We run fertiliser and seed spreading for growers whose fields are too wet or too steep for tractors. We need a folding, battery-powered multi-rotor spreading drone that a two-man crew can carry on a pickup.

1. **Load:** 62 kg of granules, in a hopper of at least 62 L.
2. **Mass:** no more than 53 kg ready to fly, with battery and empty hopper.
3. **Flight:** 24 minutes on one charge with the hopper empty.
4. **Battery:** the pack our crews already own: 68.4 V, 30 Ah, 13.5 kg, 275 × 175 mm in plan below its head and 376 mm high. Its plug faces down under an overhang, 124 mm behind the pack's middle. A groove 31 mm wide and 6.5 mm deep runs up the middle of each short side, and the left one has a 6.5 mm locking hole 80 mm up.
5. **Lift in reserve:** full thrust of at least 1.6 times the loaded weight.
6. **Transport:** folded, it must fit a space 1.7 m long, 1.05 m wide and 1.1 m high.
7. **Setting up:** one person, no tools. The motors must not start while any arm is not secured.
8. **Spreading:** a full load out in 4 minutes or less. The remote starts, stops and sets the rate, and shows the weight left.
9. **Landing:** a 2 g landing with a full hopper on any two feet, without lasting damage.
10. **Environment:** outdoors, rain, fertiliser dust, hosing down every evening. Whatever touches granules must come off for cleaning without tools.
11. **Volume and cost:** 300 a year. Works cost of at most €8,000 without the battery, with tooling written off over three years.
12. **Our works:** a metalworking and assembly shop that buys in its mouldings. We have no composite lay-up and nobody certified to weld aluminium.

---

## What has to be lifted

My mass budget in kg is: arms 16, rotors 6.8, locks 1.2, frame and skids 11.2, covers and electronics 5.3, hopper and spreader 7.2, battery 13.5. That makes 61.2, so the 53 kg target is already in trouble. With 62 kg of granules the weight is 123 × 9.81 = 1,207 N, or 302 N per rotor in hover. I size each rotor for 570 N, which leaves room for gusts.

## Getting long arms into a pickup

Large, slow rotors save energy, but they need long arms. I take four rotors of 1,384 mm on 1,005 mm arms. Opened to 40°, they stand 2,130 mm apart across and 1,960 mm along.

| Choice | Taken | Alternative, and why it loses |
|---|---|---|
| Rotors | four | Six with the same disc area need 1,130 mm each and two more arms to fold. The price of four is that a failed motor brings the aircraft down. So the flight controller fences it in over ground clear of people. |
| Fold | front arms rearward, rear arms forward, 190 mm higher | All at one level, the outer arms must clear the inner ones' lock levers: 920 mm and two 60 mm tubes make 1,040 mm, and the outer levers stand more than 100 mm beyond that on each side. Folded down, a 1,085 mm arm and pod hits the ground from hinges about 600 and 710 mm up. |
| Hopper | through the middle of the frame | Under the frame, its 965 mm top, the 190 mm step and the 142 mm rotor stack add up to 1,297 mm. |
| Arm | bought carbon tube, 60 × 2 mm | The same tube in aluminium weighs 0.92 kg instead of 0.52 kg. |
| Frame | bolted closed sections | Welding and lay-up are outside the works. Open channels twist too easily. |

Between the levels there is room for the front rotors' folded blades. They lie about 128 mm above the front tubes' axes, and the rear tubes' undersides are at 160 mm.

## Frame and arm roots

Two sloping 75 × 25 × 2.5 mm side beams join a low front crossbeam to a high rear one. At each corner four M8 screws clamp the hinge root, both beam walls, an internal spacer and the crossbeam together. The spacer is a slice of the crossbeam's own extrusion, so it needs no second die.

At the sleeve's mouth the tube carries 570 N × 810 mm = 462 N·m. Its section modulus is 5,114 mm³, so the stress is 90 MPa. At the pivot the moment is 573 N·m. The two bush centres are 52 mm apart, so each bush takes 11 kN, or 61 MPa on 12 × 15 mm of bronze.

## A lock that must stay tight

A screwed collar would be simple, but it is slow and easily left half done. I use a lever and a rigid link that pass dead centre, 2.4° past it with the lever parallel to the arm. The stop is set so that closing takes 80 N, which should put about 1 kN in the link. That acts 55 mm from the pivot and gives 55 N·m, more than the rotor's 37 N·m peak reaction, so the arm does not rattle while the stop's pad is new. Polyurethane relaxes with time and heat, so an ageing test must show that 37 / 0.055 = 670 N stays in the link.

A sprung catch holds the lever. A proximity switch sees the link only when it is past dead centre, and all four switches must agree before the motors arm.

## Rotor drive

| | Needed | Available |
|---|---|---|
| Loaded hover, 1,760 rpm | 19 N·m | 22 N·m rated |
| Full thrust, 2,400 rpm | 37 N·m | 42 N·m peak |
| Speed at 68.4 V | 2,400 rpm | 45 rpm/V × 68.4 = 3,078 rpm unloaded |

A direct-drive outrunner does this without a gearbox. Two sealed 6004 bearings carry its shaft. The 200 A controller sits inboard of the motor, in the propeller's wash.

## Granules from hopper to field

The hopper holds about 47 L above its shoulder (305 mm × 0.155 m²) and 19 L in the straight part below. That is 66 L before the flare and the funnel are counted. It rests on four load cells, which give the weight left, and two sliding latches only keep it in.

A toothed gate under the funnel sets the flow, and a stirrer keeps it moving. A 300 mm spinner throws the granules. Its rated 1.3 N·m at 1,500 rpm accelerates 1.3 / (157 × 0.15²) = 0.37 kg/s, or 22 kg/min.

The frame stands 7° nose-up on its skids, so in hover the hopper leans 7° forward. The funnel's shallowest corners are at the rear, and this lean steepens them.

## Pieces at 300 a year

The cost aim favours simple tools and repeated parts. One hinge root serves all four corners, and one set of pod moulds makes 1,200 pods a year. The hopper is rotationally moulded, because a blow mould would be spread over only 900 hoppers.

| Family | Material | Process and what it asks |
|---|---|---|
| Side beams, crossbeams, spacers | 6061-T6 | Sawn sections, drilled and milled; round or round-ended openings |
| Hinge roots, sleeves, levers, blade hubs | 7075-T6 | Milled, sleeves turned first; corner radii for the cutters |
| Lock collars, links | 6061-T6 | Milled, reamed for the pins |
| Sockets, motor saddles, caps | 6063-T6 | Extruded, sawn; constant section |
| Skids | 6063-T6 | Tube bent at one radius, R70 |
| Pins; bushes | 420 stainless; phosphor bronze | Turned; pin shanks hardened and ground |
| Tray, battery cage, controller brackets | 5052-H32 | Laser-cut and bent |
| Pods, spreader neck, guard, spinner | PA6-GF30 | Injection moulded; draft |
| Nose and rear covers, lid | ASA | Injection moulded |
| Hopper; funnel | HDPE; ASA | Rotationally moulded; vacuum-formed |
| Gate; latches, stirrer | acetal; 304 stainless | Laser-cut; stirrer bent |

Motors, controllers, blades, arm tubes, sensors, converters and load cells are bought.

## Leads through a moving joint

Each arm's leads run through the crossbeam and the root, round a nylon roller on the pivot pin, and through the tube. Opening the arm draws 39 mm of lead. Waves laid in the tube give more than 70 mm, and rubber inserts clamp both ends.

## Building and servicing

Frame, skids and load cells come first, then the battery bay, avionics and rear cover. Complete arms are pinned on and their stops set. The nose cover closes over the wiring. The hopper, spreader, lid and battery follow.

In the field, four thumb screws drop the spreader, the latches release the hopper, and the funnel lifts out. The battery slides down two pointed guides to the floor of its cage, and plugs into a floating socket on the way.

## Check against the brief

The model that follows doesn't have the skids' sleeves, nor the lighter motors and frame that I ask the buyer about. The sleeves, the roll of a wreck, the costing, the buyer's answers and the other sums and tests named above and below hold up its release.

| Need | Verdict |
|---|---|
| 62 kg, 62 L | Volume met: more than 66 L. The load takes 302 N per rotor in hover, which the rotors give if the packs can give 235 A |
| 53 kg | **Missed:** about 61 kg. Would the buyer take that, or a smaller load on lighter motors and frame? |
| 24 minutes empty | **Missed:** about 18. Loaded hover draws 235 A × 68.4 V = 16.1 kW; empty it is about 5.6 kW, so 2,052 Wh lasts 22 minutes to flat and 18 with a fifth in reserve. With a full hopper it is about 6. The pack is fixed, and even 53 kg would give only 22 with that reserve: would the buyer accept 18? |
| Existing battery | Fits as drawn: 275 mm in a 283 mm cage, 30 mm guides in 31 mm grooves, a 5 mm pin in the 6.5 mm hole, the plug 124 mm back. The guides leave only 1 mm across, so the bent cage must be tried with the crews' packs. Can these give 235 A in loaded hover and 630 A at full thrust, which are rates of 8C and 21C? That is for the buyer to say |
| Thrust 1.6 × | Rotors: 4 × 570 / 1,207 = 1.89. Not shown for the pack: 2,400 rpm takes 2,400 / 45 = 53 V before losses, so its voltage at 630 A has to be measured |
| Folded size | Met: about 1.48 × 0.92 × 0.97 m |
| One person, no tools | Met: levers, thumb screws, plugs |
| No start unless secured | Designed in; to be tested |
| Load out in 4 minutes | Spinner allows 2.8; flow through the gate to be tested |
| Remote rate, weight left | Fitted; to be calibrated |
| 2 g on two feet | To be tested. The front leg takes 1,207 N × 0.151 m = 182 N·m, or 144 MPa in the tube, which yields at 170. The rear leg takes 1,207 N × 0.140 m = 169 N·m, or 133 MPa. Neither sum counts how bends flatten under load: the front leg's upper bend has to be worked out, and the tube's wall thickened if it yields. The rivet nuts need proof. |
| Rain, dust, hosing | To be tested |
| Granule parts off without tools | Met for hopper, funnel and spreader, which come off whole; missed for the skids, which granules also strike |
| €8,000 | Not costed, which must be done before release; shared parts, extrusions and the simple hopper mould serve it |

Weak spots:

- A failed motor brings the aircraft down. The flight controller keeps it below 6 m and 8 m/s, and cuts the other motors within 0.2 s. In that time three rotors at full thrust can add 3 × 570 / 61 × 0.2 = 5.6 m/s to an empty aircraft, which then lands up to 22 m on, or 33 m down a slope of 25°. So the fence stays 30 m from people, or 50 m on a slope. The cut-off has to be tested. How far a wreck rolls is still to be worked out, and until then nobody may be downhill of it.
- On a slope, the uphill arms must be opened first and folded last. With only the front arms open and no battery, the weight acts about 285 mm ahead of the hopper's middle, and about 335 mm with hopper and spreader off for cleaning as well. Feet below their sockets, 234 mm ahead, would let the aircraft tip onto its nose. So the front legs sweep forward to feet 389 mm ahead. That leaves 54 mm, which a slope of 4° uses up. With only the rear arms open, the weight acts about 380 mm behind the hopper's middle, or 450 mm with hopper and spreader off, and the rear feet stand at 504 mm. That leaves as little toward the tail.
- A thrust difference of ±270 N between the diagonals would bring the side beams' worst hole near yield, at an estimated 244 MPa. So the flight controller caps the difference at ±135 N, until a load test of the frame shows what it bears. The hole's fatigue life under the capped load has to be worked out as well. The cap leaves 4 × 135 N × 19 N·m / 302 N = 34 N·m for yaw, and turns get slower.
- Near its feet, each skid stands in the granule stream, which leaves the spinner 81 to 94 mm above the soles. A split plastic sleeve that pulls off by hand must cover it there. How it goes on round the bends has to be worked out, and a spreading test gives the length.

design.py (build123d, millimetres) builds the pieces and their assembly, and ends with product, the parts list, where each made piece names the folder of its shop programs. Its other words: bodies: what moves as one, the first standing still; joins: how the copies of a body hold; joints: a tree, each at 0 in the pose drawn; flexible: thin and springy; stops: copies that meet at the end of a range; loops: pins that close a linkage; couples: gears, screws, belts and cables; followers: pushed along until they touch; cables: drawn only; order: each copy with the way it comes from, and how far; show: about six seconds of the product at work; bends: pressed aside as the other moves; carries: the load of its use; yearly: how many are made in a year; spec: the ratings, loads, sizes and flows of such a product; drives: what moves each axis; tools: tool points with their payload; balances: it walks, flies, swims or balances. Part 1 of 5:

FILE: design.py
"""62 L agricultural quadcopter with its spreader, folded for transport. The nose points to -y."""
import math
from collections import defaultdict, namedtuple
from contextlib import contextmanager
from functools import cache

from build123d import *


# Frame. Its own axes are u (left), v (rearward) and w (up), pitched nose-up on the skids.
PITCH = 7
FRAME = Pos(0, 49, 560) * Rot(-PITCH, 0, 0)
HINGE_U, HINGE_V, REAR_RISE = 296, 335, 190
BEAM_W, BEAM_H, BEAM_WALL, BEAM_L, BEAM_OUT = 25, 75, 2.5, 756, 232
BEAM_IN, BEAM_U = BEAM_OUT - BEAM_W, BEAM_OUT - BEAM_W / 2
BEAM_SLOPE = math.degrees(math.atan2(REAR_RISE, 2 * HINGE_V))
BEAM_WINDOW, BEAM_SLOT = (-205, -8, 32, 32), (217, 4, 38, 32)  # round-ended cable ways in the inner wall: place, length, height
BEAM_PORTS, BEAM_PORT_D = (-92, -40, 84, 138), 40  # they lighten the inner wall
RIVET_NUTS, RIVET_NUT_PLAIN = {4: (6, 10), 5: (7, 11)}, 4.5  # thread: hole and length as set; the grip and the upset have no thread
CROSS_W, CROSS_H, CROSS_WALL, CROSS_BOSS, CROSS_R = 44, 52, 2, 13, 9
CROSS_L = 2 * BEAM_IN
CROSS_SLOT = (135, 0, 22, 22)  # a round cable way, which leaves the box stiff in torsion
SPACER_L = BEAM_W - 2 * BEAM_WALL - 0.05  # a slice of the crossbeam's profile inside the side beam, so that each root's screws clamp both its walls to the crossbeam
PORT_V, PORT_W, CABLE_BORE, INNER_BORE = 15, 19, 26, 32  # the inner wall's bare edge stays clear of the leads
TOP_SCREW_U, UNDER_SCREWS_U = 40, (161, 177)  # rivet nuts in the crossbeams, midway between the ports
DOWEL_D, DOWEL_L, DOWEL_W, DOWEL_OUT = 8, 16, 30, 3.3  # two dowels take the rotor's twist from each root into the side beam
DOWEL_SEAT, DOWEL_SLOT = DOWEL_D + 0.03, 9  # the upper one slips into a reamed hole, the lower into a slot that points at it

# Fold. a runs out along the open arm from the pivot, b toward the side it folds to.
OPEN = 40
FOLD = 90 + OPEN
ROOT_H, ROOT_GAP, ROOT_POCKET = 94, 70, 10
FOOT_BACK, FOOT_FACE, FOOT_SIDES = BEAM_OUT - HINGE_U, -50, (-26, 30)
BUSHED_L = FOOT_FACE - FOOT_BACK + BEAM_WALL
STOP_B, STOP_WALL, STOP_END, GAP_R = -20, -32, 35, 10.5
ROOT_WINDOW = (-20, 21)  # the back is open but for a post, which carries the stop
ROOT_PLAN = [(70, -6), (50, 14), (17, 32), (-42, 26), (-84, 21), (-84, -62), (62, -62), (70, -54)]
ROOT_POCKETS = [[(-63, -15), (-50, -31), (-40, -31), (-40, 18)], [(-36, -31), (-17, -31), (-17, -7), (-36, -7)], [(-36, -3), (-17, -3), (-17, 24), (-36, 22)],
                [(-13, 15), (14, 15), (14, 27), (-13, 24)], [(18, -1), (42, -1), (42, 13), (18, 26)], [(18, -21), (42, -21), (42, -5), (18, -5)],
                [(46, -16), (66, -16), (66, -8), (46, 12)], [(46, -38), (66, -38), (66, -20), (46, -20)], [(-46, -35), (-27, -58), (-17, -58), (-17, -35)],
                [(-13, -58), (24, -58), (24, -35), (-13, -35)], [(32, -58), (42, -58), (42, -25), (32, -25)],
                [(-13, -31), (4, -31), (14, -22), (14, -15), (-13, -15)], [(-80, 17), (-80, 2), (-66, -13), (-43, 22)]]
ROLLER = (30, 33)  # on the pivot pin: it gives the leads their bend when the arm is open
PIVOT_D, PIN_D, PIN_PLAY, BUSH_D, BUSH_L, BUSH_FLANGE = 12, 10, 0.05, 16, 15, 1.4
PIN_BORE = (5, 46)  # lever pin and link pin are drilled hollow from their tips
LEVER_PIN, COLLAR_PIN, LEVER_ARM = (58, -46.5), (140, -50), 172
LINK_L = round(math.dist((LEVER_PIN[0] + LEVER_ARM, LEVER_PIN[1]), COLLAR_PIN), 2)
# The stop is screwed out until the lever shuts with 80 N at its tip, which puts 1 kN in the link; a jam screw behind it keeps the setting
STOP_A, STOP_PAD, STOP_HEAD, STOP_STEM, STOP_SQUEEZE, JAM_L, JAM_SUNK = 28, (20, 8), 3, 18, 0.8, 8, 6
# The catch: a sprung pin in the collar pin's head rides up a ramp in the lever's flange and drops into a hole; a thumb presses it out
CATCH_HEAD, CATCH_CASE, CATCH_RIM, CATCH_D, CATCH_STROKE = 5.5, (6, 14), (6.5, 1), 4.8, 4
CATCH_HOLE, CATCH_DISH, CATCH_LAND, CATCH_RAMP = 5.5, 14, 26.7, (21.5, 7.3, 30)  # ramp: height of its axis, radius at its mouth, slope
SENSOR_A, SENSOR_D, SENSOR_L, SENSOR_GAP = 178, 6.5, 16, 1  # it sees the link, which comes within its 2 mm only 1.8 degrees past dead centre
LINK_H, LINK_R, LINK_SLOT, EAR_H, LEVER_BOSS_H = 24, 8, (66, 9), 36, 56
LEVER_L, LEVER_BACK, LEVER_WEB, LEVER_FRONT = 254, -14.8, -11.8, 9
LEVER_SIDE = [(-10, 34.5), (45, 34.5), (50, 30, 6), (LEVER_ARM - 11, LEVER_BOSS_H / 2, 6), (LEVER_ARM + 11, LEVER_BOSS_H / 2), (212, 23, 6), (240, 23), (LEVER_L, 8)]
SLEEVE_D, SLEEVE_RING, SLEEVE_L, NECK_END, NECK_H, FORK_GAP = 66, 78, 195, 86, 67, 34
NECK_POCKET = (16, 80, 32, 14.5)  # from, to, width, depth
LEAD_WINDOW, LINER = (60, 30, 6), (30, 37, 42, 2)  # the leads run from the roller through a window in the neck's flank (end, height, floor) into a liner (bore, length, flange)
LANES, SWITCH_LANE, CLAMP_GRIP = (7, 0, -6), (-3.5, 6.5), 0.3  # plus, minus and signal lie one above another; rubber inserts clamp them in the root and in the tube's end
COLLAR_L, COLLAR_D, COLLAR_FLAT, COLLAR_BORE = 24, 77, 37, SLEEVE_D + 0.08
TUBE_D, TUBE_WALL, TUBE_START, ARM_L, TUBE_PAST = 60, 2, 105, 1005, 35
TUBE_PLUG = (3, 15)  # its face and its skirt
CLIP_V, CLIP_W, CLIP_WALL, CLIP_SCREWS, CLIP_HOOK = 95, 32, 7, (43, 78), 96
CLIP_PEAK, CLIP_VALLEY, CLIP_NOSE, CLIP_RIM, CLIP_SKIN = {-1: (-32, 72), 1: (-32, 56)}, {-1: 66, 1: 55}, (12, 53), 4, 3  # one jaw is a wedge, cored from one side; at the rear the folded blades pass over it
JAW_T, JAW_MOUTH, JAW_LIP, JAW_FLARE = 8, 50, 16, 33  # at 74 Shore D the lower jaw holds the tube with about 110 N; 0.5 g on the road asks 85

# Pod. s runs out along the arm from the motor's axis, t across, h up from the tube's axis.
POD_PLAN = [(80, -42), (80, 42), (52, 80), (-40, 80), (-92, 54), (-137, 52), (-137, -52), (-92, -54), (-40, -80), (52, -80)]
POD_STEP, POD_KEEL = [(22, -25), (40, -41)], (46, 56)  # behind its blunt end the underside steps up, on both sides of a keel
POD_BOTTOM, POD_SEAM, POD_TOP, POD_WALL = -41, 33, 42, 1.5
POD_SCREW, POD_RECESS, COWL_SCREW, ESC_SCREW, ESC_S = (-26, 15), (14, 78.3), (22, 67.5), (16, 36), -112
ARM_PLUG, MOTOR_PLUG = (21, 10, 0), (21, 9, 11)  # they hang under the controller, one each side of the tube, where a hand reaches them with the tub off: length, width, lower end
SUPPLY_T, PHASE_S, PHASE_T, LEAD_PITCH = -35.5, -53, 35, 7
CAP_SIDE, CAP_SCREW = 45, (14, -5.5)  # the controller's bracket is screwed to the cap's sides
SADDLE_L, CAP_L, SADDLE_TOP, SADDLE_WING, SADDLE_SIDE, CLAMP_GAP = 76, 64, 43, (28, 30), 76, 1
SADDLE_BEVEL, SADDLE_PORTS = 10, [(20, 25, 3.5), (51, 16, 5)]  # its ends lean in toward the motor, and holes (place, size, depth) lighten its top
CLAMP_SCREW, MOTOR_SCREW, CAP_EAR, CAP_WALL = (25, 39), (24, 54), 9, 4
MOTOR_D, MOTOR_SEAM, MOTOR_H, SHAFT_D = 157, 15, 63, 20
STATOR_D, STATOR_H, CORE_Z, AIR_GAP = 146, 30, 17, 0.5  # 22 kPa in the air gap gives 22 N m
BEARING_Z, BEARING_D, BEARING_W, SEAT_PRESS, SHAFT_PRESS = (6, 34), 42, 12, 0.03, 0.008  # sealed 6004 on a k5 shaft; its N7 seat is wetted with retaining compound, which holds when the motor is hot
HUB_H, HUB_PAD, HUB_W, HUB_PCD, HUB_LOBE, BLADE_BOLT, PLATE_T = 8, 15.5, 28, 40, 7, 50, 3
BLADE_L, BLADE_T, BLADE_WASHER, BLADE_TOE = 642, 10, 1, {"inner": 4.5, "outer": 0.5}
WAVE, WAVE_T, WAVE_FREE, WAVE_GAP = (13, 24), 0.5, 1, 0.7  # the three waves press the blade with about 200 N
BLADE_SWING = {"inner": 246, "outer": 234}  # until it meets its fellow or the hub
# A rotor lifts 300 N at 1760 rpm with 19 N m, and 570 N at 2400 with 37: 1.9 times the full aircraft's weight
BLADE_CAMBER = 4.5  # per cent of the chord
BLADE_ROWS = [(8, 27, 0, 9.2, 0), (45, 40, 6, 9.2, 0), (95, 84, 14, 7.8, 0), (165, 122, 15, 6.2, 0), (270, 124, 13, 5.2, 0), (400, 104, 10.5, 4, 0),
              (530, 76, 8.5, 3, 0), (610, 48, 7.5, 2.2, 0), (BLADE_L, 18, 7, 1.6, 0)]  # station, chord, pitch, thickness, droop

# Skids
SKID_D, SKID_WALL, SKID_R = 35, 1.5, 70
LEG_U, LEG_RAKE, LEG_SPLAY, LEG_AT = 206, 22.5, 6, {-1: -290, 1: 289}
LEG_L = {-1: 200, 1: 393}
SKID_FEET = [(276, -587, -75.2), (276, -160, 111), (276, 322, 111), (311, 417, 25), (297, 578, 10.6)]  # corners of the centre line; the front feet touch down at y = -389, ahead of the weight even with only the front arms open
SOCKET_PLAN = [(21, 0), (21, 10), (6, 31), (-14, 31), (-14, 17), (-25, 6)]
SOCKET_FIN, SOCKET_TOE = (-54, 4), [(46, -25), (10, -52), (-5, -43)]  # a fin flares from the foot to a pointed toe: height and reach
SOCKET_WAIST = (20.5, 8, 34)  # under the beam the wings taper to this half width, from and to
SOCKET_DOWN, SOCKET_UP, SOCKET_WING, SOCKET_SCREWS, SOCKET_SEAT = {-1: 124, 1: 84}, 48, 24.5, (14, 28), -13
LEG_TOP, LEG_SCREW = -14, -32

# Nose cover: at each v the middle panel's edge, the ridge, the foot of its flank, the wing's crown and the side, as (u, w)
COVER_WALL = 2.2
NOSE_ROWS = [(-185, [(100, 176), (165, 192), (196, 136), (218, 110), (236.2, 93)]), (-285, [(88, 159), (160, 172), (190, 124), (214, 92), (235.1, 70)]),
             (-365, [(74, 134), (142, 136), (173, 95), (206, 62), (234.2, 40)]), (-425, [(62, 102), (121, 96), (153, 52), (192, 25), (233.5, 5)]),
             (-475, [(52, 50), (98, 41), (130, -6), (175, -26), (233, -48)]), (-522, [(42, -58), (69, -59), (98, -80), (160, -98), (232.5, -118)])]
NOSE_CHIN, BROW_R, BROW_BELOW, BROW_TURN = [(-520, -55), (-481, -111)], 30, 2, (52, 54)  # the brow is rounded: how far under the crease, and through what angle in the middle and at the sides
NOSE_RIDGE, NOSE_BROW, NOSE_SHOULDER, NOSE_NOTCH, NOSE_TIP = (77, -520, -55), (162, -491, -50), (234, -427, 5), (234, -382, -56), (234, -414, -111)
NOSE_SKIRT = [(-170, 56.5), (-378, 48.5), (-379, 5), (-372, -50), (-335, -52), (-322, -94), (-414, -111), (-600, -123)]
NOSE_SCREWS, NOSE_SCREW_W, PAD_U = (-200, -222), 61.5, BEAM_OUT + 0.1
LAMP_U, LAMP_DOWN, BEZEL, NECK_M = 42, 38, (130, 38, 4), 12
RADAR_V, RADAR_D, RADAR_SCREWS, RADAR_LEAD = -427, 84, [(-27, -438), (27, -438), (0, -398)], (-20, -408)
FRONT_RADAR, FRONT_RADAR_AT, FRONT_RADAR_TILT, FRONT_RADAR_SCREW = (108, 104, 22), (-459, -177), 6, 45
# Two ribs and a web across their fronts carry both radars and the tray's front from the crossbeam, and keep them from ringing with the blades
RIB_U, RIB_T, RIB_FRONT, RIB_BACK, RIB_TAIL, RADAR_PLATE_T = 40, 8, -444, -403, 6, 3
RIB_TOP_SCREWS, RIB_FOOT_SCREWS, RIB_WEB_SCREWS, RIB_KNEE = (-452, -400), (-436, -409), (-103, 8), -66
RIB_WINDOWS = [[(-361, -31), (-398, 19), (-402, -59)], [(-401, 18), (-433, 18), (-405, -54)], [(-441, 2), (-432, 2), (-408, -60), (-441, -101)], [(-406, -65), (-406, -112), (-432, -112), (-432, -96)]]
AERIAL = (60, 14, 1.5)  # a flat dipole behind each of the nose's outer facets, where no metal stands between it and the pilot

# Rear cover, in the product's own axes, so that its posts stand plumb
TAIL_PLAN, TAIL_FOOT, TAIL_WALL, TAIL_BLEND = [(236, 194), (236, 468), (192, 518)], 685, 2.5, 18
TAIL_SKIRT = [(186, 690), (343, 714.5), (347, 764), (456, 751), (460, 697), (505, 692), (530, 692)]
TAIL_KNEE, TAIL_TOP, TAIL_SHOULDER, TAIL_RISE = 773, 797, 20, 6  # heights at the posts; the shoulders' slope, and the rise of all toward the back
TAIL_SCREWS, TAIL_BAY = ((165, 168), (245, 191)), [(143, 100), (143, 376, 6), (52, 380, 4), (52, 442, 6)]
TAIL_DRAFT, TAIL_FRONT_DRAFT, TAIL_PAD_ABOVE = 0.6, 4, 14  # the pads behind the screws meet the side beams' upper edges
ANTENNA_AT, ANTENNA_SEAT, ANTENNA_D, ANTENNA_H = (175, 410), 827, 54, 46
PEDESTAL_D, PEDESTAL_DRAFT, PEDESTAL_BLEND = 62, 3, 7

# Avionics and supply
SHEET, SHEET_R = 2, 2
TRAY_W, TRAY_U, TRAY_V, TRAY_LIP, PAYLOAD_SOCKET = -122, 150, (-404, -258), (142, 14), (-352, -56)  # the lip stiffens its back: half its length, and its height
GROMMET_D, GROMMET_V = 14, -350
POWER_D, SUPPLY_D, SIGNAL_D, THIN_D, FINE_D = 6, 5, 4, 3, 1.5  # leads
HUB_BOARD, HUB_AT, HUB_HOLES, BOARD_T, STANDOFF_H = (124, 76), (76, -354), (57, 33), 1.6, 8
# The hub lies in a soft tub. Its leads are plugged in and laid into notches in the rim; a hood with the notches' other halves then closes on them
HOOD, HOOD_SEAM, HOOD_SPACER, HOOD_WALL, HOOD_SQUEEZE, TUB_FLOOR = (66, 47), 26, 30, 2, 0.3, 1.5  # half its length and width, and the seam's height over the board's underside
CORNER_NAMES = ["front right", "front left", "rear right", "rear left"]
Plug = namedtuple("Plug", "x y d notch way", defaults=[1])  # its place on the board, its lead, and where that leaves: by the back or the front
HUB_PLUGS = {**{name: Plug(x, 31, d, x) for name, x, d in (("service supply", -45, SUPPLY_D), ("payload", -28, SIGNAL_D), ("flight supply", -10, SIGNAL_D), ("flight controller", 12, SUPPLY_D), ("radio", 34, SIGNAL_D))},
             **{name: Plug(x, -31, d, x, -1) for name, x, d in (("round radar", -43, SIGNAL_D), ("front radar", -29, SIGNAL_D), ("camera", -15, SIGNAL_D), ("lamp right", -3, THIN_D), ("lamp left", 7, THIN_D))},
             **{f"{name} arm": Plug(-40 + 14 * k, -21, SIGNAL_D, (-37, -21, -3, 4)[k]) for k, name in enumerate(CORNER_NAMES)},
             **{f"{name} load cell": Plug(44, 21 - 14 * k, THIN_D, (44, 49, 39, 28)[k]) for k, name in enumerate(CORNER_NAMES)},
             "battery": Plug(26, -17.5, THIN_D, 22)}
UNITS = {"Flight controller": ((-80, -370), (110, 60, 30)), "Converter": ((-80, -298), (100, 50, 25)), "Flight converter": ((5, -282), (56, 40, 20)), "Radio": ((80, -282), (80, 44, 20))}
BATTERY, BATTERY_AT, BATTERY_HEAD, BATTERY_BROW = (275, 175, 309), (284, 485), 67, (32, 50)  # the head stands out over the rear cover: how far, and how high
BATTERY_PLUG, PLUG_Y, PLUG_Z, PLUG_ROOM, PLUG_LEAD_IN = (48, 20), 408, (752, 770), 3, 4  # the pack stands on the cage's floor, and its plug stays clear of the socket's
CAGE_U, CAGE_FRONT, CAGE_TOP, CAGE_T = 143, 196, 713, 1.5
STAY_AT, STAY_H, STAY_T, STAY_FLANGE, STAY_SCREW = (221, 687), 52, 3, 24, (14, 17)  # two stays carry the cage's front from the side beams
HANGER, HANGER_SCREW = 40, (11, 28)  # two hangers carry its back from the crossbeam
GUIDE, GUIDE_Z, GUIDE_ENDS, GUIDE_SCREWS, GUIDE_POINT = (10, 30), 565, (-70, 150), (-50, 110), (10, 25)
GROOVE_FLARE = (7, 9, 25)  # the mouths of the pack's grooves: deeper, wider a side, and over what height
BUS_V, BUS_W, BUS, BUS_LUG, BUS_SCREW, SHELF_U = (383, 417), 196, (130, 26, 3), (57, 7), 14, 24
BOOT, BOOT_WALL, BOOT_ABOVE = (62, 22, 78.5), 1.5, 2
BOOT_SLEEVE = (3, 16, 11, 9)  # over each barrel and 13 of its lead's insulation: to the barrel's end, length, and outside at root and tip
CELL_Y, CELL_Z, CELL_SCREWS, CELL_LOAD, CELL_W = (-90, 80), 641.5, (-26, 26), -14, 22  # each cell bears 17 kg, and is rated for 9 g
RAIL, RAIL_Y = (20, 6, 296), 15  # spreads the hopper's weight from its shoulder to two load cells
LATCH_AT, LATCH_SCREW, LATCH_L, LATCH_TIP = (20, 80), 3, 21.5, 7  # the latches keep the hopper in, and leave its weight on the load cells
LATCH_SLOT = (-10, 3)  # a latch draws back 10 to free the hopper, and goes in 3 further to a narrow one

# Hopper, in the product's own axes: half its front view, its side view, and its views across the corners
HOPPER_WALL, HOPPER_TOP, HOPPER_FLOOR, SHOULDER_Z, OUTLET_D = 3, 965, 205, 660, 120
HOPPER_FRONT = [(172, HOPPER_FLOOR), (172, SHOULDER_Z), (202, SHOULDER_Z), (202, 730), (228, 756), (228, 927), (222, 933)]
HOPPER_NOSE = [(138, HOPPER_FLOOR), (138, 222), (135, 231), (135, 286), (138, 295), (138, 570), (217, 650), (217, 815), (178, 868), (183, 884), (183, 927), (177, 933)]
HOPPER_BACK = [(140, HOPPER_FLOOR), (140, 570), (188, 640), (188, 927), (182, 933)]
HOPPER_FRONT_CORNER = [(192, HOPPER_FLOOR), (192, 570), (250, 650), (250, 775), (226, 895), (226, 927), (220, 933)]
HOPPER_BACK_CORNER = [(210, HOPPER_FLOOR), (210, 570), (267, 640), (267, 927), (261, 933)]
HOPPER_FLANK, FLANK_TURN = [(200, 285), (160, 335), (160, 560), (290, 680)], 63
HOPPER_DENTS = [[(-54, 416), (42, 376), (42, 520), (-54, 520)], [(-54, 283), (42, 311), (42, 343), (-54, 382)], [(-54, 185), (42, 185), (42, 276), (-54, 249)],
                [(88, 185), (165, 185), (165, 540), (88, 540)]]
DENT_SIDE = [(-1, -2.5), (3.8, 3.5), (5, 7)]  # depth and inset
HOPPER_SCREW, HOPPER_LIP = (50, 260), 9
HOPPER_R, MOUTH_R = 9, 7
GROOVE_PAST, GROOVE_UNDER, GROOVE_H, GROOVE_DEPTH = 10, 2, 9, 10  # 3 of room at the latch's tip and ends and 2 under it, for the moulding's scatter
GROOVE_DRAFT = (0.5, 3, 7, 3)  # below, behind, above and ahead
# The funnel lifts out: its foot stands in the floor's hole, and a ring of foam round its collar closes it against the walls. Its valleys fall at 40 degrees or more
FUNNEL_TOP, FUNNEL_WALL, FUNNEL_SHOULDER, FLOOR_HOLE, FOAM_T, FOAM_SQUEEZE = 342, 2.1, 69, 126, 8, 2.6
FUNNEL_RIM, FUNNEL_R, FUNNEL_FLARE = [(79, -127), (156, -88), (156, 129)], 25, 0.7
HOPPER_INSIDE = [(17, -138), (23, -135), (81, -135), (169, -90), (169, -56), (164, -50), (164, 37), (169, 44), (169, 86), (164, 92), (164, 129), (156, 137)]  # at the foam, with the rib and the dents
HOPPER_PANELS = [([(-24, 302), (24, 302), (24, 562), (-24, 562)], 138, 3), ([(-38, 247), (38, 247), (38, 273), (-38, 273)], 135, 1)]  # the front rib and the label's pad
LID_SKIRT, LID_WALL, SEAL_WALL, SEAL_LIP, SEAL_SQUEEZE = 934, 2, 4.5, 3.5, 1.7
NECK_GROOVE, BARB = (4, 946), (36, 3.5, 30)  # four barbs in the skirt snap into a groove round the neck: its depth and top; their length, reach and lead-in
TETHER_X, TETHER_Z, TETHER_EAR, EYE = 160, 890, (12, 14, 4), (8, 16, 4)  # a wire ties an ear on the skirt to an eye bolt in the hopper's back
GRIP_X, GRIP_Y, GRIP_W, GRIP_DEPTH = 114, (-132, 172), 136, 22
PEEL_TAB = (16, 56, 4)  # on the far side of the lid's skirt

# Spreader
SPREADER_Y, GUARD_D, GUARD_Z, PLEATS, PLEAT_H, PLASTIC_WALL, DISC_WALL = -8, 492, 100, 16, 13, 2.5, 2
NECK_R, NECK_Z, NECK_TOP, DECK_Z, CHUTE_R, CORE_R = 78, 135, 202, 195.5, 61, 25
NECK_BOLTS, NECK_BOLT_R = (25, 155, 230, 310), 80
BOX_X, BOX_Y, MOTOR_PLATE_T = 48, 138, 2  # drive box
WINDOWS, WINDOW_ANGLE, WINDOW_R, GATE_TURN = (30, 150, 270), 52, (31, 58), 58
MODULE, GATE_TEETH, PINION_TEETH, GEAR_T, GEAR_Z = 2, 68, 22, 4, DECK_Z + 0.3
WIPER_T, WIPER_D = 3, 131  # a felt ring under the flange, squeezed 0.5, keeps fines from the teeth and presses the gate onto the deck
FLUSH_W, FLUSH_ANGLES, FLUSH_Y = 18, (0, 192, 270), 82  # notches in the rim round the gears let out what gets past it, and take a hose
TOWER_D, TOWER_TOP, GEAR_MOTOR_SIZE = 44, 251, (36, 102)  # the stirrer's motor stands in a tower, on which the gate turns
HORN_D, HORN_SCREW, HORN_BORE, HORN_SEAT, STIRRER_SHAFT, STIRRER_HUB, STIRRER_HUB_Z = 19, 7, 22.2, 2.1, 8, (22, 12), TOWER_TOP + 1
FLANGE_T, FLANGE_SCREW, FLANGE_NUT, FLANGE_NUT_PLAIN = 2, (84, 72), (10, 1, 13), 7.5  # four thumb screws draw the flange against the heads of rivet nuts in the hopper's floor
GASKET_T, GASKET_D = 1.5, 144  # the nuts' heads leave the gasket 1
FLOOR_BAR, BAR_EDGE = (20, 2, 248), 7  # the nuts grip the floor and two angles on it, which carry funnel and spreader to the walls
PINION_Y = MODULE * (GATE_TEETH + PINION_TEETH) / 2
SPINNER_D, VANES, VANE_H = 300, 6, 13
SPINNER_MOTOR, SPINNER_NECK, SPINNER_CORE = (80, 52), (50, 16), (70, 25)  # its top is a cone that sheds the granules; 6.8 kPa in the air gap gives 1.3 N m
GUSSET, GUSSET_W, GUSSET_ANGLES = [(148, 139), (94, 147, 40), (76, 193)], (26, 13), (0, 180, 270)  # they sweep from the neck down to the guard's posts; half the width on the axis and at the tip
SPREADER_BOARD, SPREADER_BOARD_Y, SPREADER_HOLES = (84, 46), 110, (38, 19)
SPREADER_PLUGS = {"payload": (-22, 17), "servo": (-6, 17), "stirrer": (7, 17), "spinner": (21, 17)}

Bore = namedtuple("Bore", "at along d depth kind blind", defaults=["drill", 0])  # kind: drill, flat, ream or tap; blind: how much deeper the core hole goes
LEAD_IN = 0.5
THREAD_PITCH = {3: 0.5, 4: 0.7, 5: 0.8, 6: 1, 8: 1.25}
UP, DOWN, SIDES = (0, 0, 1), (0, 0, -1), (-1, 1)
CORNERS = [(side, end) for end in SIDES for side in SIDES]  # front right, front left, rear right, rear left


def sin(angle): return math.sin(math.radians(angle))
def cos(angle): return math.cos(math.radians(angle))
def tan(angle): return math.tan(math.radians(angle))
def polar(r, angle): return r * cos(angle), r * sin(angle)
def four(x, y): return [(i * x, j * y) for i in SIDES for j in SIDES]
def point(place, *p): return (place * Pos(*p)).position
def way(place, *p): return point(place, *p) - place.position
def xy(z): return Plane.XY.offset(z)
def xz(y): return Plane.XZ.offset(-y)
def yz(x): return Plane.YZ.offset(x)
def mirrored(half): return [*half, *((-p[0], *p[1:]) for p in reversed(half) if p[0])]
def doubled(half): return [*half, *((p[0], -p[1], *p[2:]) for p in reversed(half) if p[1])]
def box(x0, x1, y0, y1): return [(x0, y0), (x1, y0), (x1, y1), (x0, y1)]
def disc(d, plane=Plane.XY, at=(0, 0)): return plane * Pos(*at) * Face(Wire.make_circle(d / 2))
def anticlockwise(points): return points if sum(p[0] * q[1] - q[0] * p[1] for p, q in zip(points, points[1:] + points[:1])) > 0 else points[::-1]


def outline(points, plane=Plane.XY, r=0):
    """A sketch through the points, its corners rounded by r or by a point's own third number."""
    points, corners = anticlockwise(list(points)), []
    for before, p, after in zip(points[-1:] + points[:-1], points, points[1:] + points[:1]):
        at, radius = Vector(p[:2]), p[2] if len(p) > 2 else r
        a, b = (Vector(before[:2]) - at).normalized(), (Vector(after[:2]) - at).normalized()
        half = math.acos(max(-1, min(1, a.dot(b)))) / 2
        if radius <= 0 or half > 1.569:
            corners.append([at])
        else:
            reach = radius / math.tan(half)
            corners.append([at + a * reach, at + (a + b).normalized() * (radius / math.sin(half) - radius), at + b * reach])
    edges = []
    for corner, following in zip(corners, corners[1:] + corners[:1]):
        edges += [Edge.make_three_point_arc(*corner)] if len(corner) == 3 else []
        edges += [Edge.make_line(corner[-1], following[0])] if (corner[-1] - following[0]).length > 1e-5 else []
    return plane * Face(Wire(edges))


def inset(points, by):
    """The polygon with its sides moved inward, each by the same or by its own amount."""
    points, moved = anticlockwise(list(points)), []
    amounts = by if isinstance(by, list) else [by] * len(points)
    for k, p in enumerate(points):
        a, b = (Vector(p[:2]) - Vector(points[k - 1][:2])).normalized(), (Vector(points[(k + 1) % len(points)][:2]) - Vector(p[:2])).normalized()
        turn = a.cross(b).Z
        shift = (b * amounts[k - 1] - a * amounts[k]) / turn if abs(turn) > 1e-9 else Vector(-a.Y, a.X) * amounts[k]
        moved.append((p[0] + shift.X, p[1] + shift.Y))
    return moved


def tiers(points, levels, plane=Plane.XY, r=0):
    """Sketches for a drafted loft: the polygon at each (height, inset)."""
    return [outline(inset(points, by), plane.offset(z), r and r - by) for z, by in levels]


def post(at, z0, z1, d0, d1, plane=Plane.XY):
    """The two ends of a drafted boss or core pin."""
    return [disc(d0, plane.offset(z0), at), disc(d1, plane.offset(z1), at)]


def bores(holes):
    """What the drills take out. A tapped hole stands at its major diameter, and a reamed one has a lead-in."""
    def profile(h):
        r, core = h.d / 2, (h.d - THREAD_PITCH.get(h.d, 0)) / 2
        if h.kind == "ream":
            return [(0, 0), (r + LEAD_IN, 0), (r, LEAD_IN), (r, h.depth - LEAD_IN), (r + LEAD_IN, h.depth), (0, h.depth)]
        return [(0, 0), (r, 0), (r, h.depth), *[(core, h.depth), (core, h.depth + h.blind)] * bool(h.blind), (0, h.depth + h.blind)]
    return [Plane(h.at, z_dir=h.along) * Solid.revolve(outline(profile(h), Plane.XZ), 360, Axis.Z) for h in holes]


def turned(profile, axis=Axis.Z):
    """A round piece from its (radius, z) profile."""
    with BuildPart() as piece:
        revolve(outline(profile, Plane.XZ), axis)
    return piece.part


def ring(bore, outside, height):
    return turned(box(bore / 2, outside / 2, 0, height))


def folded(line, thickness=SHEET, r=SHEET_R):
    """The section of a sheet bent along a line of corners; the sheet lies to the left of the line."""
    left, right = [], []
    for k, p in enumerate(line):
        a, b = (Vector(line[max(k, 1)]) - Vector(line[max(k, 1) - 1])).normalized(), (Vector(line[min(k + 1, len(line) - 1)]) - Vector(line[min(k + 1, len(line) - 1) - 1])).normalized()
        across = Vector(-a.Y - b.Y, a.X + b.X) * thickness / (1 + a.dot(b))
        to_left = a.cross(b).Z > 0
        ends = k in (0, len(line) - 1)
        right.append((*p, 0 if ends else r + thickness * to_left))
        left.append((p[0] + across.X, p[1] + across.Y, 0 if ends else r + thickness * (not to_left)))
    return right + left[::-1]


# ---------------------------------------------------------------- frame

def beam_place(side): return FRAME * Pos(side * BEAM_U, 0, REAR_RISE / 2) * Rot(BEAM_SLOPE, 0, 0)
def level(end): return REAR_RISE * (end > 0)
def on_beam(v, w): return v * cos(BEAM_SLOPE) + (w - REAR_RISE / 2) * sin(BEAM_SLOPE), (w - REAR_RISE / 2) * cos(BEAM_SLOPE) - v * sin(BEAM_SLOPE)
def world_on_beam(y, z): return tuple(point(beam_place(1).inverse(), 0, y, z))[1:]
def leg_lean(end): return Rot(end * LEG_RAKE, 0, 0) * Rot(0, -LEG_SPLAY, 0)
def socket_screws(end): return [(wing * SOCKET_WING / cos(LEG_RAKE) - end * h * tan(LEG_RAKE), h) for wing in SIDES for h in SOCKET_SCREWS]


def through_wall(wall, p, d): return Bore((wall * BEAM_W / 2, *p), (-wall, 0, 0), d, BEAM_WALL)


def beam_nuts(side):
    """The holes for rivet nuts, by thread and wall."""
    outer = [on_beam(end * CLIP_V, level(end) - end * w) for end in SIDES for w in CLIP_SCREWS] + [on_beam(*p) for p in [*((v, NOSE_SCREW_W) for v in NOSE_SCREWS), *TAIL_SCREWS]]
    inner = [(LEG_AT[end] + y, h - BEAM_H / 2) for end in SIDES for y, h in socket_screws(end)]
    inner += [world_on_beam(y + dy, CELL_Z) for y in CELL_Y for dy in CELL_SCREWS] + [world_on_beam(STAY_AT[0] + STAY_T + STAY_SCREW[0], STAY_AT[1] + up * STAY_SCREW[1]) for up in SIDES]
    return [(4, [through_wall(side, p, RIVET_NUTS[4][0]) for p in outer]), (5, [through_wall(-side, p, RIVET_NUTS[5][0]) for p in inner]),
            (5, [Bore((-side * LATCH_SCREW, y, BEAM_H / 2), DOWN, RIVET_NUTS[5][0], BEAM_WALL) for y in LATCH_AT])]


def beam_holes(side):
    ports = [through_wall(wall, on_beam(end * HINGE_V + v, level(end) + w), 8.5) for wall in SIDES for end in SIDES for v, w in four(PORT_V, PORT_W)]
    dowels = [Bore((side * BEAM_W / 2, *on_beam(end * HINGE_V, level(end) + DOWEL_W)), (-side, 0, 0), DOWEL_SEAT, BEAM_WALL + 1, "ream") for end in SIDES]
    return ports + dowels + [hole for _, holes in beam_nuts(side) for hole in holes]


def dowel_slot(end, plane):
    slot = box(-DOWEL_SEAT / 2, DOWEL_SEAT / 2, -DOWEL_SLOT / 2, DOWEL_SLOT / 2)
    return outline([on_beam(end * HINGE_V + v, level(end) - DOWEL_W + w) for v, w in slot], plane, DOWEL_SEAT / 2)


def cable_bore(end, plane, d): return disc(d, plane, on_beam(end * HINGE_V, level(end)))


def cable_way(size, plane, side=1):
    along, up, long, high = size
    return plane * Pos(side * along, up) * (disc(high) if long == high else outline(box(-long / 2, long / 2, -high / 2, high / 2), r=high / 2))


def side_beam(side):
    with BuildPart() as beam:
        with BuildSketch(Plane.XZ):
            Rectangle(BEAM_W, BEAM_H)
            Rectangle(BEAM_W - 2 * BEAM_WALL, BEAM_H - 2 * BEAM_WALL, mode=Mode.SUBTRACT)
        extrude(amount=BEAM_L / 2, both=True)
        inner, outer = yz(-side * (BEAM_W - BEAM_WALL) / 2), yz(side * (BEAM_W - BEAM_WALL) / 2)
        for end in SIDES:
            extrude([cable_bore(end, inner, INNER_BORE), cable_bore(end, outer, CABLE_BORE), dowel_slot(end, outer)], BEAM_WALL / 2, both=True, mode=Mode.SUBTRACT)
        extrude([cable_way(size, inner) for size in (BEAM_WINDOW, BEAM_SLOT)], BEAM_WALL / 2, both=True, mode=Mode.SUBTRACT)
        extrude([disc(BEAM_PORT_D, inner, (y, 0)) for y in BEAM_PORTS], BEAM_WALL / 2, both=True, mode=Mode.SUBTRACT)
        add(bores(beam_holes(side)), mode=Mode.SUBTRACT)
    return beam.part


def make_side_beam_left(): return side_beam(1)
def make_side_beam_right(): return side_beam(-1)


CROSS_VOID = doubled([(CROSS_W / 2 - CROSS_WALL, CROSS_H / 2 - CROSS_BOSS), (CROSS_W / 2 - CROSS_BOSS, CROSS_H / 2 - CROSS_BOSS, 6), (CROSS_W / 2 - CROSS_BOSS, CROSS_H / 2 - CROSS_WALL),
                      (CROSS_BOSS - CROSS_W / 2, CROSS_H / 2 - CROSS_WALL), (CROSS_BOSS - CROSS_W / 2, CROSS_H / 2 - CROSS_BOSS, 6), (CROSS_WALL - CROSS_W / 2, CROSS_H / 2 - CROSS_BOSS)])
CROSS_ENDS = [Bore((side * CROSS_L / 2, v, w), (-side, 0, 0), 8, 22, "tap") for side in SIDES for v, w in four(PORT_V, PORT_W)]
CROSS_FACES = [Bore((side * u, 0, up * CROSS_H / 2), (0, 0, -up), RIVET_NUTS[5][0], CROSS_WALL) for up, row in ((1, [TOP_SCREW_U]), (-1, UNDER_SCREWS_U)) for side in SIDES for u in row]


CROSS_RIBS = [Bore((side * RIB_U, 0, -CROSS_H / 2), UP, RIVET_NUTS[4][0], CROSS_WALL) for side in SIDES]  # only the front one gets nuts here


def crossbeam_outline(): return outline(box(-CROSS_W / 2, CROSS_W / 2, -CROSS_H / 2, CROSS_H / 2), r=CROSS_R)


def crossbeam_section():
    return crossbeam_outline().cut(outline(CROSS_VOID, r=1), *(disc(6.8, at=p) for p in four(PORT_V, PORT_W))).face()


def make_crossbeam():
    with BuildPart() as beam:
        extrude(Plane.YZ * crossbeam_section(), CROSS_L / 2, both=True)
        extrude([cable_way(CROSS_SLOT, xz(CROSS_W / 2), side) for side in SIDES], CROSS_WALL + 1, mode=Mode.SUBTRACT)
        add(bores(CROSS_ENDS + CROSS_FACES + CROSS_RIBS), mode=Mode.SUBTRACT)
    return beam.part


SPACER_HOLES = [Bore((SPACER_L / 2, v, w), (-1, 0, 0), 8.5, SPACER_L) for v, w in four(PORT_V, PORT_W)]


def make_beam_spacer():
    with BuildPart() as spacer:
        extrude(Plane.YZ * crossbeam_section(), SPACER_L / 2, both=True)
        chamfer([edge for end in spacer.faces().filter_by(Plane.YZ) for edge in end.outer_wire().edges()], LEAD_IN)
        add(bores(SPACER_HOLES), mode=Mode.SUBTRACT)
    return spacer.part


OPEN_AXES = Plane.XY.rotated((0, 0, -OPEN))  # a and b in the root, whose own x points out from the side beam
ROOT_PINS = [Bore(tuple(OPEN_AXES.from_local_coords((*p, ROOT_H / 2))), DOWN, d, ROOT_H, "ream") for p, d in (((0, 0), PIVOT_D), (LEVER_PIN, PIN_D))]
ROOT_FOOT = [Bore((FOOT_BACK, m, z), (1, 0, 0), 8.5, FOOT_FACE - FOOT_BACK) for m, z in four(PORT_V, PORT_W)]
ROOT_DOWELS = [Bore((FOOT_BACK, 0, up * DOWEL_W), (1, 0, 0), DOWEL_D, FOOT_FACE - FOOT_BACK + 1, "ream") for up in SIDES]
ROOT_BACK = ROOT_PLAN[-2][1]
ROOT_STOP = [Bore(tuple(OPEN_AXES.from_local_coords((STOP_A, b, 0))), tuple(OPEN_AXES.y_dir), *size)
             for b, size in ((ROOT_BACK, (9, JAM_SUNK, "flat")), (ROOT_BACK + JAM_SUNK, (8, STOP_WALL - ROOT_BACK - JAM_SUNK, "tap")))]


def make_hinge_root():
    with BuildPart() as root:
        extrude(outline(ROOT_PLAN, OPEN_AXES), ROOT_H / 2, both=True)
        split(bisect_by=yz(FOOT_BACK), keep=Keep.TOP)
        for y, x in zip(FOOT_SIDES, (FOOT_FACE, FOOT_BACK)):
            extrude(outline(box(y, 120, -ROOT_GAP / 2, ROOT_GAP / 2), yz(x), GAP_R), 150, mode=Mode.SUBTRACT)
        for a, b in (((0, 120), STOP_WALL), ((STOP_END, 120), -80), (ROOT_WINDOW, -80)):  # the face of the post that stops the open arm, the lever's fork, and the window
            across = Plane(OPEN_AXES.from_local_coords((0, b, 0)), x_dir=OPEN_AXES.x_dir, z_dir=OPEN_AXES.y_dir)
            extrude(outline(box(*a, -ROOT_GAP / 2, ROOT_GAP / 2), across, GAP_R), STOP_B - b if a == ROOT_WINDOW else 150, mode=Mode.SUBTRACT)
        for up in SIDES:
            face = OPEN_AXES.offset(up * ROOT_H / 2)
            extrude([outline(pocket, face, 3.5) for pocket in ROOT_POCKETS], ROOT_POCKET, dir=(0, 0, -up), mode=Mode.SUBTRACT)
        extrude(disc(CABLE_BORE, yz(FOOT_BACK)), FOOT_FACE - FOOT_BACK, mode=Mode.SUBTRACT)
        add(bores(ROOT_PINS + ROOT_FOOT + ROOT_DOWELS + ROOT_STOP), mode=Mode.SUBTRACT)
    return root.part


def make_stop_bolt(): return turned([(0, -STOP_STEM), (3.2, -STOP_STEM), (4, 0.8 - STOP_STEM), (4, 0), (STOP_PAD[0] / 2, 0), (STOP_PAD[0] / 2, STOP_HEAD), (0, STOP_HEAD)])
def make_lock_buffer(): return turned([(0, 0), (STOP_PAD[0] / 2, 0), (STOP_PAD[0] / 2, STOP_PAD[1], 1), (0, STOP_PAD[1])])
def make_cable_roller(): return turned([(PIVOT_D / 2 + 0.1, 0), (ROLLER[0] / 2, 0, 5), (ROLLER[0] / 2, ROLLER[1], 5), (PIVOT_D / 2 + 0.1, ROLLER[1])])


def socket_holes(end):
    back = leg_lean(end).inverse()
    along = way(back, 1, 0, 0)
    seats = [point(back, SOCKET_SEAT, y, h) for y, h in socket_screws(end)]
    inner, outer = SOCKET_PLAN[-1][0], SOCKET_PLAN[0][0]
    return ([Bore(tuple(p - along * 8), tuple(along), 9.5, 8, "flat") for p in seats] + [Bore(tuple(p), tuple(along), 5.5, 15) for p in seats]
            + [Bore((inner, 0, LEG_SCREW), (1, 0, 0), 6, 10, "tap"), Bore((outer, 0, LEG_SCREW), (-1, 0, 0), 6.5, 8)])


def socket_section(): return outline(doubled([*SOCKET_PLAN[1:], SOCKET_FIN]), r=1.5).cut(disc(SKID_D + 0.3)).face()


def socket_toe(end):
    """What is taken from the fin: it is left only at the foot, where it flares to a point."""
    root, *toe = ((reach, high - SOCKET_DOWN[end]) for high, reach in SOCKET_TOE)
    return outline([(-80, SOCKET_UP + 8), (root[0], SOCKET_UP + 8), (*root, 12), *toe, (-80, toe[-1][1])], Plane.XZ)


def socket_waists(end):
    """What is taken from the wings under the beam."""
    (waist, start, stop), wing, foot = SOCKET_WAIST, SOCKET_PLAN[2][1], -SOCKET_DOWN[end] - 8
    return [outline([(side * y, *rest) for y, *rest in [(60, -start), (wing + 2, -start), (waist, -stop, 12), (waist, foot), (60, foot)]], Plane.YZ) for side in SIDES]


def skid_socket(side, end):
    with BuildPart() as socket:
        extrude(xy(-SOCKET_DOWN[end]) * socket_section(), SOCKET_DOWN[end] + SOCKET_UP)
        extrude(outline(box(BEAM_IN - LEG_U, 80, -90, 90), Plane(leg_lean(side * end).inverse())), 90, mode=Mode.SUBTRACT)  # the side beam stands in this rebate
        extrude(socket_toe(end), 10, both=True, mode=Mode.SUBTRACT)
        extrude(socket_waists(end), 30, both=True, mode=Mode.SUBTRACT)
        add(bores(socket_holes(side * end)), mode=Mode.SUBTRACT)
    return socket.part


def make_socket_front_left(): return skid_socket(1, -1)
def make_socket_front_right(): return skid_socket(-1, -1)
def make_socket_rear_left(): return skid_socket(1, 1)
def make_socket_rear_right(): return skid_socket(-1, 1)


def socket_place(side, end):
    return beam_place(side) * Pos(side * (LEG_U - BEAM_U), LEG_AT[end], -BEAM_H / 2) * Rot(0, 0, 90 - 90 * side) * leg_lean(side * end)


def skid_corners(side):
    front, rear = ([point(socket_place(side, end), 0, 0, z) for z in (LEG_TOP, -LEG_L[end])] for end in SIDES)
    return [*front, *(Vector(side * x, y, z) for x, y, z in SKID_FEET), *rear[::-1]]


def skid_holes(side):
    return [Bore(tuple(point(socket_place(side, end), -SKID_D / 2, 0, LEG_SCREW)), tuple(way(socket_place(side, end), 1, 0, 0)), 6.5, SKID_D) for end in SIDES]


def bent(corners, r):
    """Each bend of a line of corners: its start, middle and end, and the headings before and after."""
    for before, at, after in zip(corners, corners[1:], corners[2:]):
        a, b = (at - before).normalized(), (after - at).normalized()
        half = a.get_angle(b) / 2
        yield at - a * r * tan(half), at + (b - a).normalized() * (r / cos(half) - r), at + b * r * tan(half), a, b


def skid(side):
    corners = skid_corners(side)
    with BuildPart() as tube:
        with BuildLine() as path:
            last = corners[0]
            for start, middle, end, _, _ in bent(corners, SKID_R):
                Line(last, start)
                ThreePointArc(start, middle, last := end)
            Line(last, corners[-1])
        with BuildSketch(Plane(corners[0], z_dir=corners[1] - corners[0])):
            Circle(SKID_D / 2)
            Circle(SKID_D / 2 - SKID_WALL, mode=Mode.SUBTRACT)
        sweep(path=path.wire())
        add(bores(skid_holes(side)), mode=Mode.SUBTRACT)
    return tube.part


def make_skid_left(): return skid(1)
def make_skid_right(): return skid(-1)


CLIP_FOOT, CLIP_NAMES = BEAM_OUT - HINGE_U, {-1: "Arm clip", 1: "Rear arm clip"}


def jaw_profile():
    """Two jaws that reach past the tube's middle, with flared lips."""
    r = TUBE_D / 2
    mouth = Vector(math.sqrt(r * r - JAW_MOUTH ** 2 / 4), JAW_MOUTH / 2)
    along, across = Vector(polar(1, JAW_FLARE)), Vector(polar(JAW_T - 2, JAW_FLARE + 90))
    lip = [mouth, mouth + along * JAW_LIP, mouth + along * JAW_LIP + across, mouth + across]
    with BuildSketch() as profile:
        Circle(r + JAW_T)
        Circle(r, mode=Mode.SUBTRACT)
        add(outline(doubled([(0, 1), *(tuple(p)[:2] for p in (mouth, mouth + along * 3 * JAW_LIP))])), mode=Mode.SUBTRACT)
        add([outline([(p.X, side * p.Y, radius) for p, radius in zip(lip, (0, 2, 2, 0))]) for side in SIDES])
    return profile.face()

def clip_profile(end):
    """A foot on the beam with a hook for the blades' strap, and a wedge from it over the upper jaw."""
    foot, tip, valley = CLIP_FOOT + CLIP_WALL, CLIP_FOOT + 30, CLIP_VALLEY[end]
    with BuildSketch() as profile:
        add(outline([(CLIP_FOOT, 36), (-34, -12), (0, 0), (CLIP_NOSE[0], 30), (*CLIP_NOSE, 3), (*CLIP_PEAK[end], 4), (foot + 6, valley), (foot, valley + 2), (foot, CLIP_HOOK - 8, 8), (tip - 11, CLIP_HOOK + 2), (tip - 1, CLIP_HOOK),
                     (tip + 1, CLIP_HOOK + 7, 2), (tip - 13, CLIP_HOOK + 10, 4), (CLIP_FOOT, CLIP_HOOK - 3, 12)]))
        Circle(TUBE_D / 2 + 1, mode=Mode.SUBTRACT)
        add(jaw_profile())
    return profile.face()


CLIP_HOLES = [Bore((CLIP_FOOT + CLIP_WALL, w, 0), (-1, 0, 0), 4.5, CLIP_WALL) for w in CLIP_SCREWS]
CLIP_ACCESS = Bore((CLIP_NOSE[0], CLIP_SCREWS[0], 0), (-1, 0, 0), 8, CLIP_RIM)  # for the lower screw and its key


def clip_form(end):
    with BuildPart() as form:
        extrude(clip_profile(end), CLIP_W / 2, both=True)
    return form.part


def make_arm_clip(end, holes=(CLIP_ACCESS, *CLIP_HOLES)):
    foot, front, (back, high) = CLIP_FOOT + CLIP_WALL, CLIP_NOSE[0] - CLIP_RIM, CLIP_PEAK[end]
    with BuildSketch() as hollow:
        add(outline([(foot, 34), (-34, -2), (front, 20), (front, CLIP_NOSE[1] - 3), (back - 1, high - CLIP_RIM - 1), (foot, CLIP_VALLEY[end] - CLIP_RIM - 1)]))
        Circle(TUBE_D / 2 + JAW_T - 1, mode=Mode.SUBTRACT)
        fillet(hollow.vertices(), 1.5)
    with BuildPart() as clip:
        add(clip_form(end))
        extrude(xy(CLIP_SKIN - CLIP_W / 2) * hollow.face(), CLIP_W, dir=UP, mode=Mode.SUBTRACT)
        add(bores(holes), mode=Mode.SUBTRACT)
    return clip.part


def make_payload_latch():
    span = (LATCH_AT[1] - LATCH_AT[0]) / 2
    with BuildPart() as latch:
        with BuildSketch():
            add(outline(doubled([(12, span + 11), (-13, span + 11), (-LATCH_L, span + LATCH_TIP)]), r=1.5))
            with Locations(*((sum(LATCH_SLOT) / 2, side * span) for side in SIDES)):
                SlotCenterToCenter(LATCH_SLOT[1] - LATCH_SLOT[0], 5.5, mode=Mode.SUBTRACT)
            RectangleRounded(14, 2 * span - 16, 4, mode=Mode.SUBTRACT)
        extrude(amount=3)
    return latch.part


RAIL_TAPS = [Bore((0, y - RAIL_Y, RAIL[1]), DOWN, 5, RAIL[1], "tap") for y in CELL_Y]


def make_hopper_rail():
    with BuildPart() as rail:
        Box(RAIL[0], RAIL[2], RAIL[1], align=(Align.CENTER, Align.CENTER, Align.MIN))
        add(bores(RAIL_TAPS), mode=Mode.SUBTRACT)
    return rail.part


# ---------------------------------------------------------------- arm and its lock

COLLAR_START = COLLAR_PIN[0] - COLLAR_L / 2
SLEEVE_OUTSIDE = [(SLEEVE_RING / 2, STOP_B), (SLEEVE_RING / 2, NECK_END + 2), (SLEEVE_D / 2, NECK_END + 11), (SLEEVE_D / 2, COLLAR_START - 10), (SLEEVE_D / 2 + 3, COLLAR_START - 4), (SLEEVE_D / 2 + 3, COLLAR_START),
                  (SLEEVE_D / 2, COLLAR_START), (SLEEVE_D / 2, COLLAR_START + COLLAR_L + 2), (SLEEVE_D / 2 - 0.5, COLLAR_START + COLLAR_L + 4), (SLEEVE_D / 2 - 0.5, SLEEVE_L - 0.5), (SLEEVE_D / 2 - 1, SLEEVE_L)]
SLEEVE_INSIDE = [(TUBE_D / 2 + 0.9, SLEEVE_L), (TUBE_D / 2 + 0.1, SLEEVE_L - 0.8), (TUBE_D / 2 + 0.1, TUBE_START), (TUBE_D / 2 - 2, TUBE_START), (TUBE_D / 2 - 2, NECK_END + 6), (FORK_GAP / 2, NECK_END + 6), (FORK_GAP / 2, STOP_B + 30), (0, STOP_B + 30)]
SLEEVE_HOLES = [Bore((0, 0, NECK_H / 2), DOWN, BUSH_D, NECK_H, "ream"), Bore((COLLAR_PIN[0], 0, SLEEVE_D / 2), DOWN, 5.5, SLEEVE_D)]
SLEEVE_SENSOR = Bore((SENSOR_A, -SLEEVE_D / 2, 0), (0, 1, 0), SENSOR_D + 0.1, 8)
SENSOR_FACE = COLLAR_PIN[1] + (LEVER_PIN[1] - COLLAR_PIN[1]) * (SENSOR_A - COLLAR_PIN[0]) / LINK_L + LINK_R + SENSOR_GAP
FORK_END = 18


def lead_window():
    end, height, floor = LEAD_WINDOW
    return outline(box(0, end, -height / 2, height / 2), xz(floor), 8.5)


def make_lead_liner():
    (bore, length, flange, thick), r = LINER, FORK_GAP / 2 - 0.05
    return turned([(bore / 2, thick, 1.8), (flange / 2, thick), (flange / 2, 0), (r, 0), (r, thick - length, 0.4), (bore / 2, thick - length, 1.5)])


def make_tube_plug():  # its ribs are not drawn
    (face, skirt), r = TUBE_PLUG, TUBE_D / 2 - TUBE_WALL
    return turned([(CABLE_BORE / 2, 0), (CABLE_BORE / 2, face), (TUBE_D / 2, face, 1), (TUBE_D / 2, 0), (r, 0), (r, 1 - skirt), (r - 1, -skirt), (r - 1.5, -skirt), (r - 1.5, 0)])


def make_arm_sleeve():
    with BuildPart() as sleeve:
        revolve(outline([(a, r) for r, a in [(0, STOP_B), *SLEEVE_OUTSIDE, *SLEEVE_INSIDE]]), Axis.X)
        flank = outline(doubled([(STOP_B, -STOP_B, -STOP_B), (NECK_END, -STOP_B, 10.5), (NECK_END, 60)]))
        extrude(outline(box(-40, NECK_END, -60, 60)).cut(flank).faces(), 50, both=True, mode=Mode.SUBTRACT)
        extrude([outline(box(-40, NECK_END, -60, 60), xy(up * (NECK_H / 2 + 10))) for up in SIDES], 10, both=True, mode=Mode.SUBTRACT)
        extrude(outline(box(-60, FORK_END, -FORK_GAP / 2, FORK_GAP / 2), Plane.XZ, 8.5), 50, both=True, mode=Mode.SUBTRACT)  # the cables pass between the lugs
        extrude(lead_window(), 30, dir=(0, 1, 0), mode=Mode.SUBTRACT)
        start, end, width, depth = NECK_POCKET
        for up in SIDES:
            extrude(outline(box(start, end, -width / 2, width / 2), xy(up * NECK_H / 2), 8.5), -up * depth, mode=Mode.SUBTRACT)
        add(bores([*SLEEVE_HOLES, SLEEVE_SENSOR]), mode=Mode.SUBTRACT)
    return sleeve.part


BUSH = [(PIVOT_D / 2, 0), (12, 0), (12, BUSH_FLANGE), (BUSH_D / 2 + 0.015, BUSH_FLANGE), (BUSH_D / 2 + 0.015, BUSH_FLANGE + BUSH_L - 0.8), (BUSH_D / 2 - 0.4, BUSH_FLANGE + BUSH_L), (PIVOT_D / 2, BUSH_FLANGE + BUSH_L)]
PIVOT_PIN = [(10, 3), (10, 0), ((PIVOT_D - PIN_PLAY) / 2, 0), ((PIVOT_D - PIN_PLAY) / 2, 0.8 - ROOT_H), (PIVOT_D / 2 - 0.8, -ROOT_H)]
PIVOT_TAP = Bore((0, 0, -ROOT_H), UP, 8, 17, "tap", 55)
CLIP_GROOVE = (8, 1.1)  # for DIN 6799 8


def pin_profile(grip, head=2):
    r, groove, width = (PIN_D - PIN_PLAY) / 2, CLIP_GROOVE[0] / 2, CLIP_GROOVE[1]
    z = -grip - 0.2
    return [(6.5, head), (6.5, 0), (r, 0), (r, z), (groove, z), (groove, z - width), (r, z - width), (r, z - 2.6), (r - 0.6, z - 3.2)]


def lock_pin(grip):
    profile, (bore, depth) = pin_profile(grip), PIN_BORE
    tip = profile[-1][1]
    return turned([(0, 2), *profile, (bore / 2, tip), (bore / 2, tip + depth), (0, tip + depth)])


def make_pivot_bush(): return turned(BUSH)
def make_lever_pin(): return lock_pin(ROOT_H)
def make_link_pin(): return lock_pin(LEVER_BOSS_H)


CATCH_SEAT = Bore((0, 0, CATCH_HEAD), DOWN, CATCH_CASE[0] + 0.05, CATCH_CASE[1] + 0.5, "flat")
CATCH_Z, CATCH_TIP = EAR_H / 2 + CATCH_HEAD, CATCH_RIM[1] + CATCH_STROKE


def make_collar_pin():
    profile = pin_profile(EAR_H, CATCH_HEAD)
    with BuildPart() as pin:
        revolve(outline([(0, CATCH_HEAD), *profile, (0, profile[-1][1])], Plane.XZ), Axis.Z)
        add(bores([CATCH_SEAT]), mode=Mode.SUBTRACT)
    return pin.part


def make_catch_case():
    (d, length), (rim, high), bore = CATCH_CASE, CATCH_RIM, CATCH_D / 2 + 0.03
    return turned([(0, -length), (d / 2, -length), (d / 2, 0), (rim / 2, 0), (rim / 2, high), (bore, high), (bore, 1 - length), (0, 1 - length)])


def make_catch_pin():
    with BuildPart() as pin:
        with Locations((0, 0, CATCH_TIP - CATCH_D / 2)):
            Sphere(CATCH_D / 2)
            Cylinder(CATCH_D / 2, 2 * CATCH_STROKE, align=(Align.CENTER, Align.CENTER, Align.MAX))
    return pin.part


def make_pivot_pin():
    with BuildPart() as pin:
        revolve(outline([(0, 3), *PIVOT_PIN, (0, -ROOT_H)], Plane.XZ), Axis.Z)
        add(bores([PIVOT_TAP]), mode=Mode.SUBTRACT)
    return pin.part


COLLAR_HOLES = [Bore((0, COLLAR_PIN[1], EAR_H / 2), DOWN, PIN_D, EAR_H, "ream"), Bore((0, 0, COLLAR_FLAT), DOWN, 5.5, 2 * COLLAR_FLAT)]


def collar_profile():
    with BuildSketch() as profile:
        Circle(COLLAR_D / 2)
        add(outline(box(COLLAR_PIN[1] - LINK_R - 0.3, 0, -EAR_H / 2, EAR_H / 2)))
        fillet([v for v in profile.vertices() if abs(v.X + math.sqrt(COLLAR_D ** 2 - EAR_H ** 2) / 2) < 0.1], 5.5)
        Rectangle(200, 2 * COLLAR_FLAT, mode=Mode.INTERSECT)
        add(outline(box(-80, COLLAR_PIN[1] + LINK_R + 4.5, -LINK_H / 2 - 0.2, LINK_H / 2 + 0.2), r=5.5), mode=Mode.SUBTRACT)
    return profile.face()


def make_lock_collar():
    with BuildPart() as collar:
        extrude(Plane.YZ * collar_profile(), COLLAR_L / 2, both=True)
        add(bores([Bore((-COLLAR_L / 2, 0, 0), (1, 0, 0), COLLAR_BORE, COLLAR_L, "ream"), *COLLAR_HOLES]), mode=Mode.SUBTRACT)
    return collar.part


LEVER_HOLES = [Bore((0, 0, LEVER_SIDE[0][1]), DOWN, PIN_D, 2 * LEVER_SIDE[0][1], "ream"), Bore((LEVER_ARM, 0, LEVER_BOSS_H / 2), DOWN, PIN_D, LEVER_BOSS_H, "ream")]


LEVER_POCKET = doubled([(-30, 26.5), (10, 26.5), (LEVER_ARM - 11, 24.5, 5.5), (LEVER_ARM - 11, LINK_H / 2 + 0.2, 2), (LEVER_ARM + 11, LINK_H / 2 + 0.2, 2), (LEVER_ARM + 11, 50), (LEVER_L + 20, 50)])
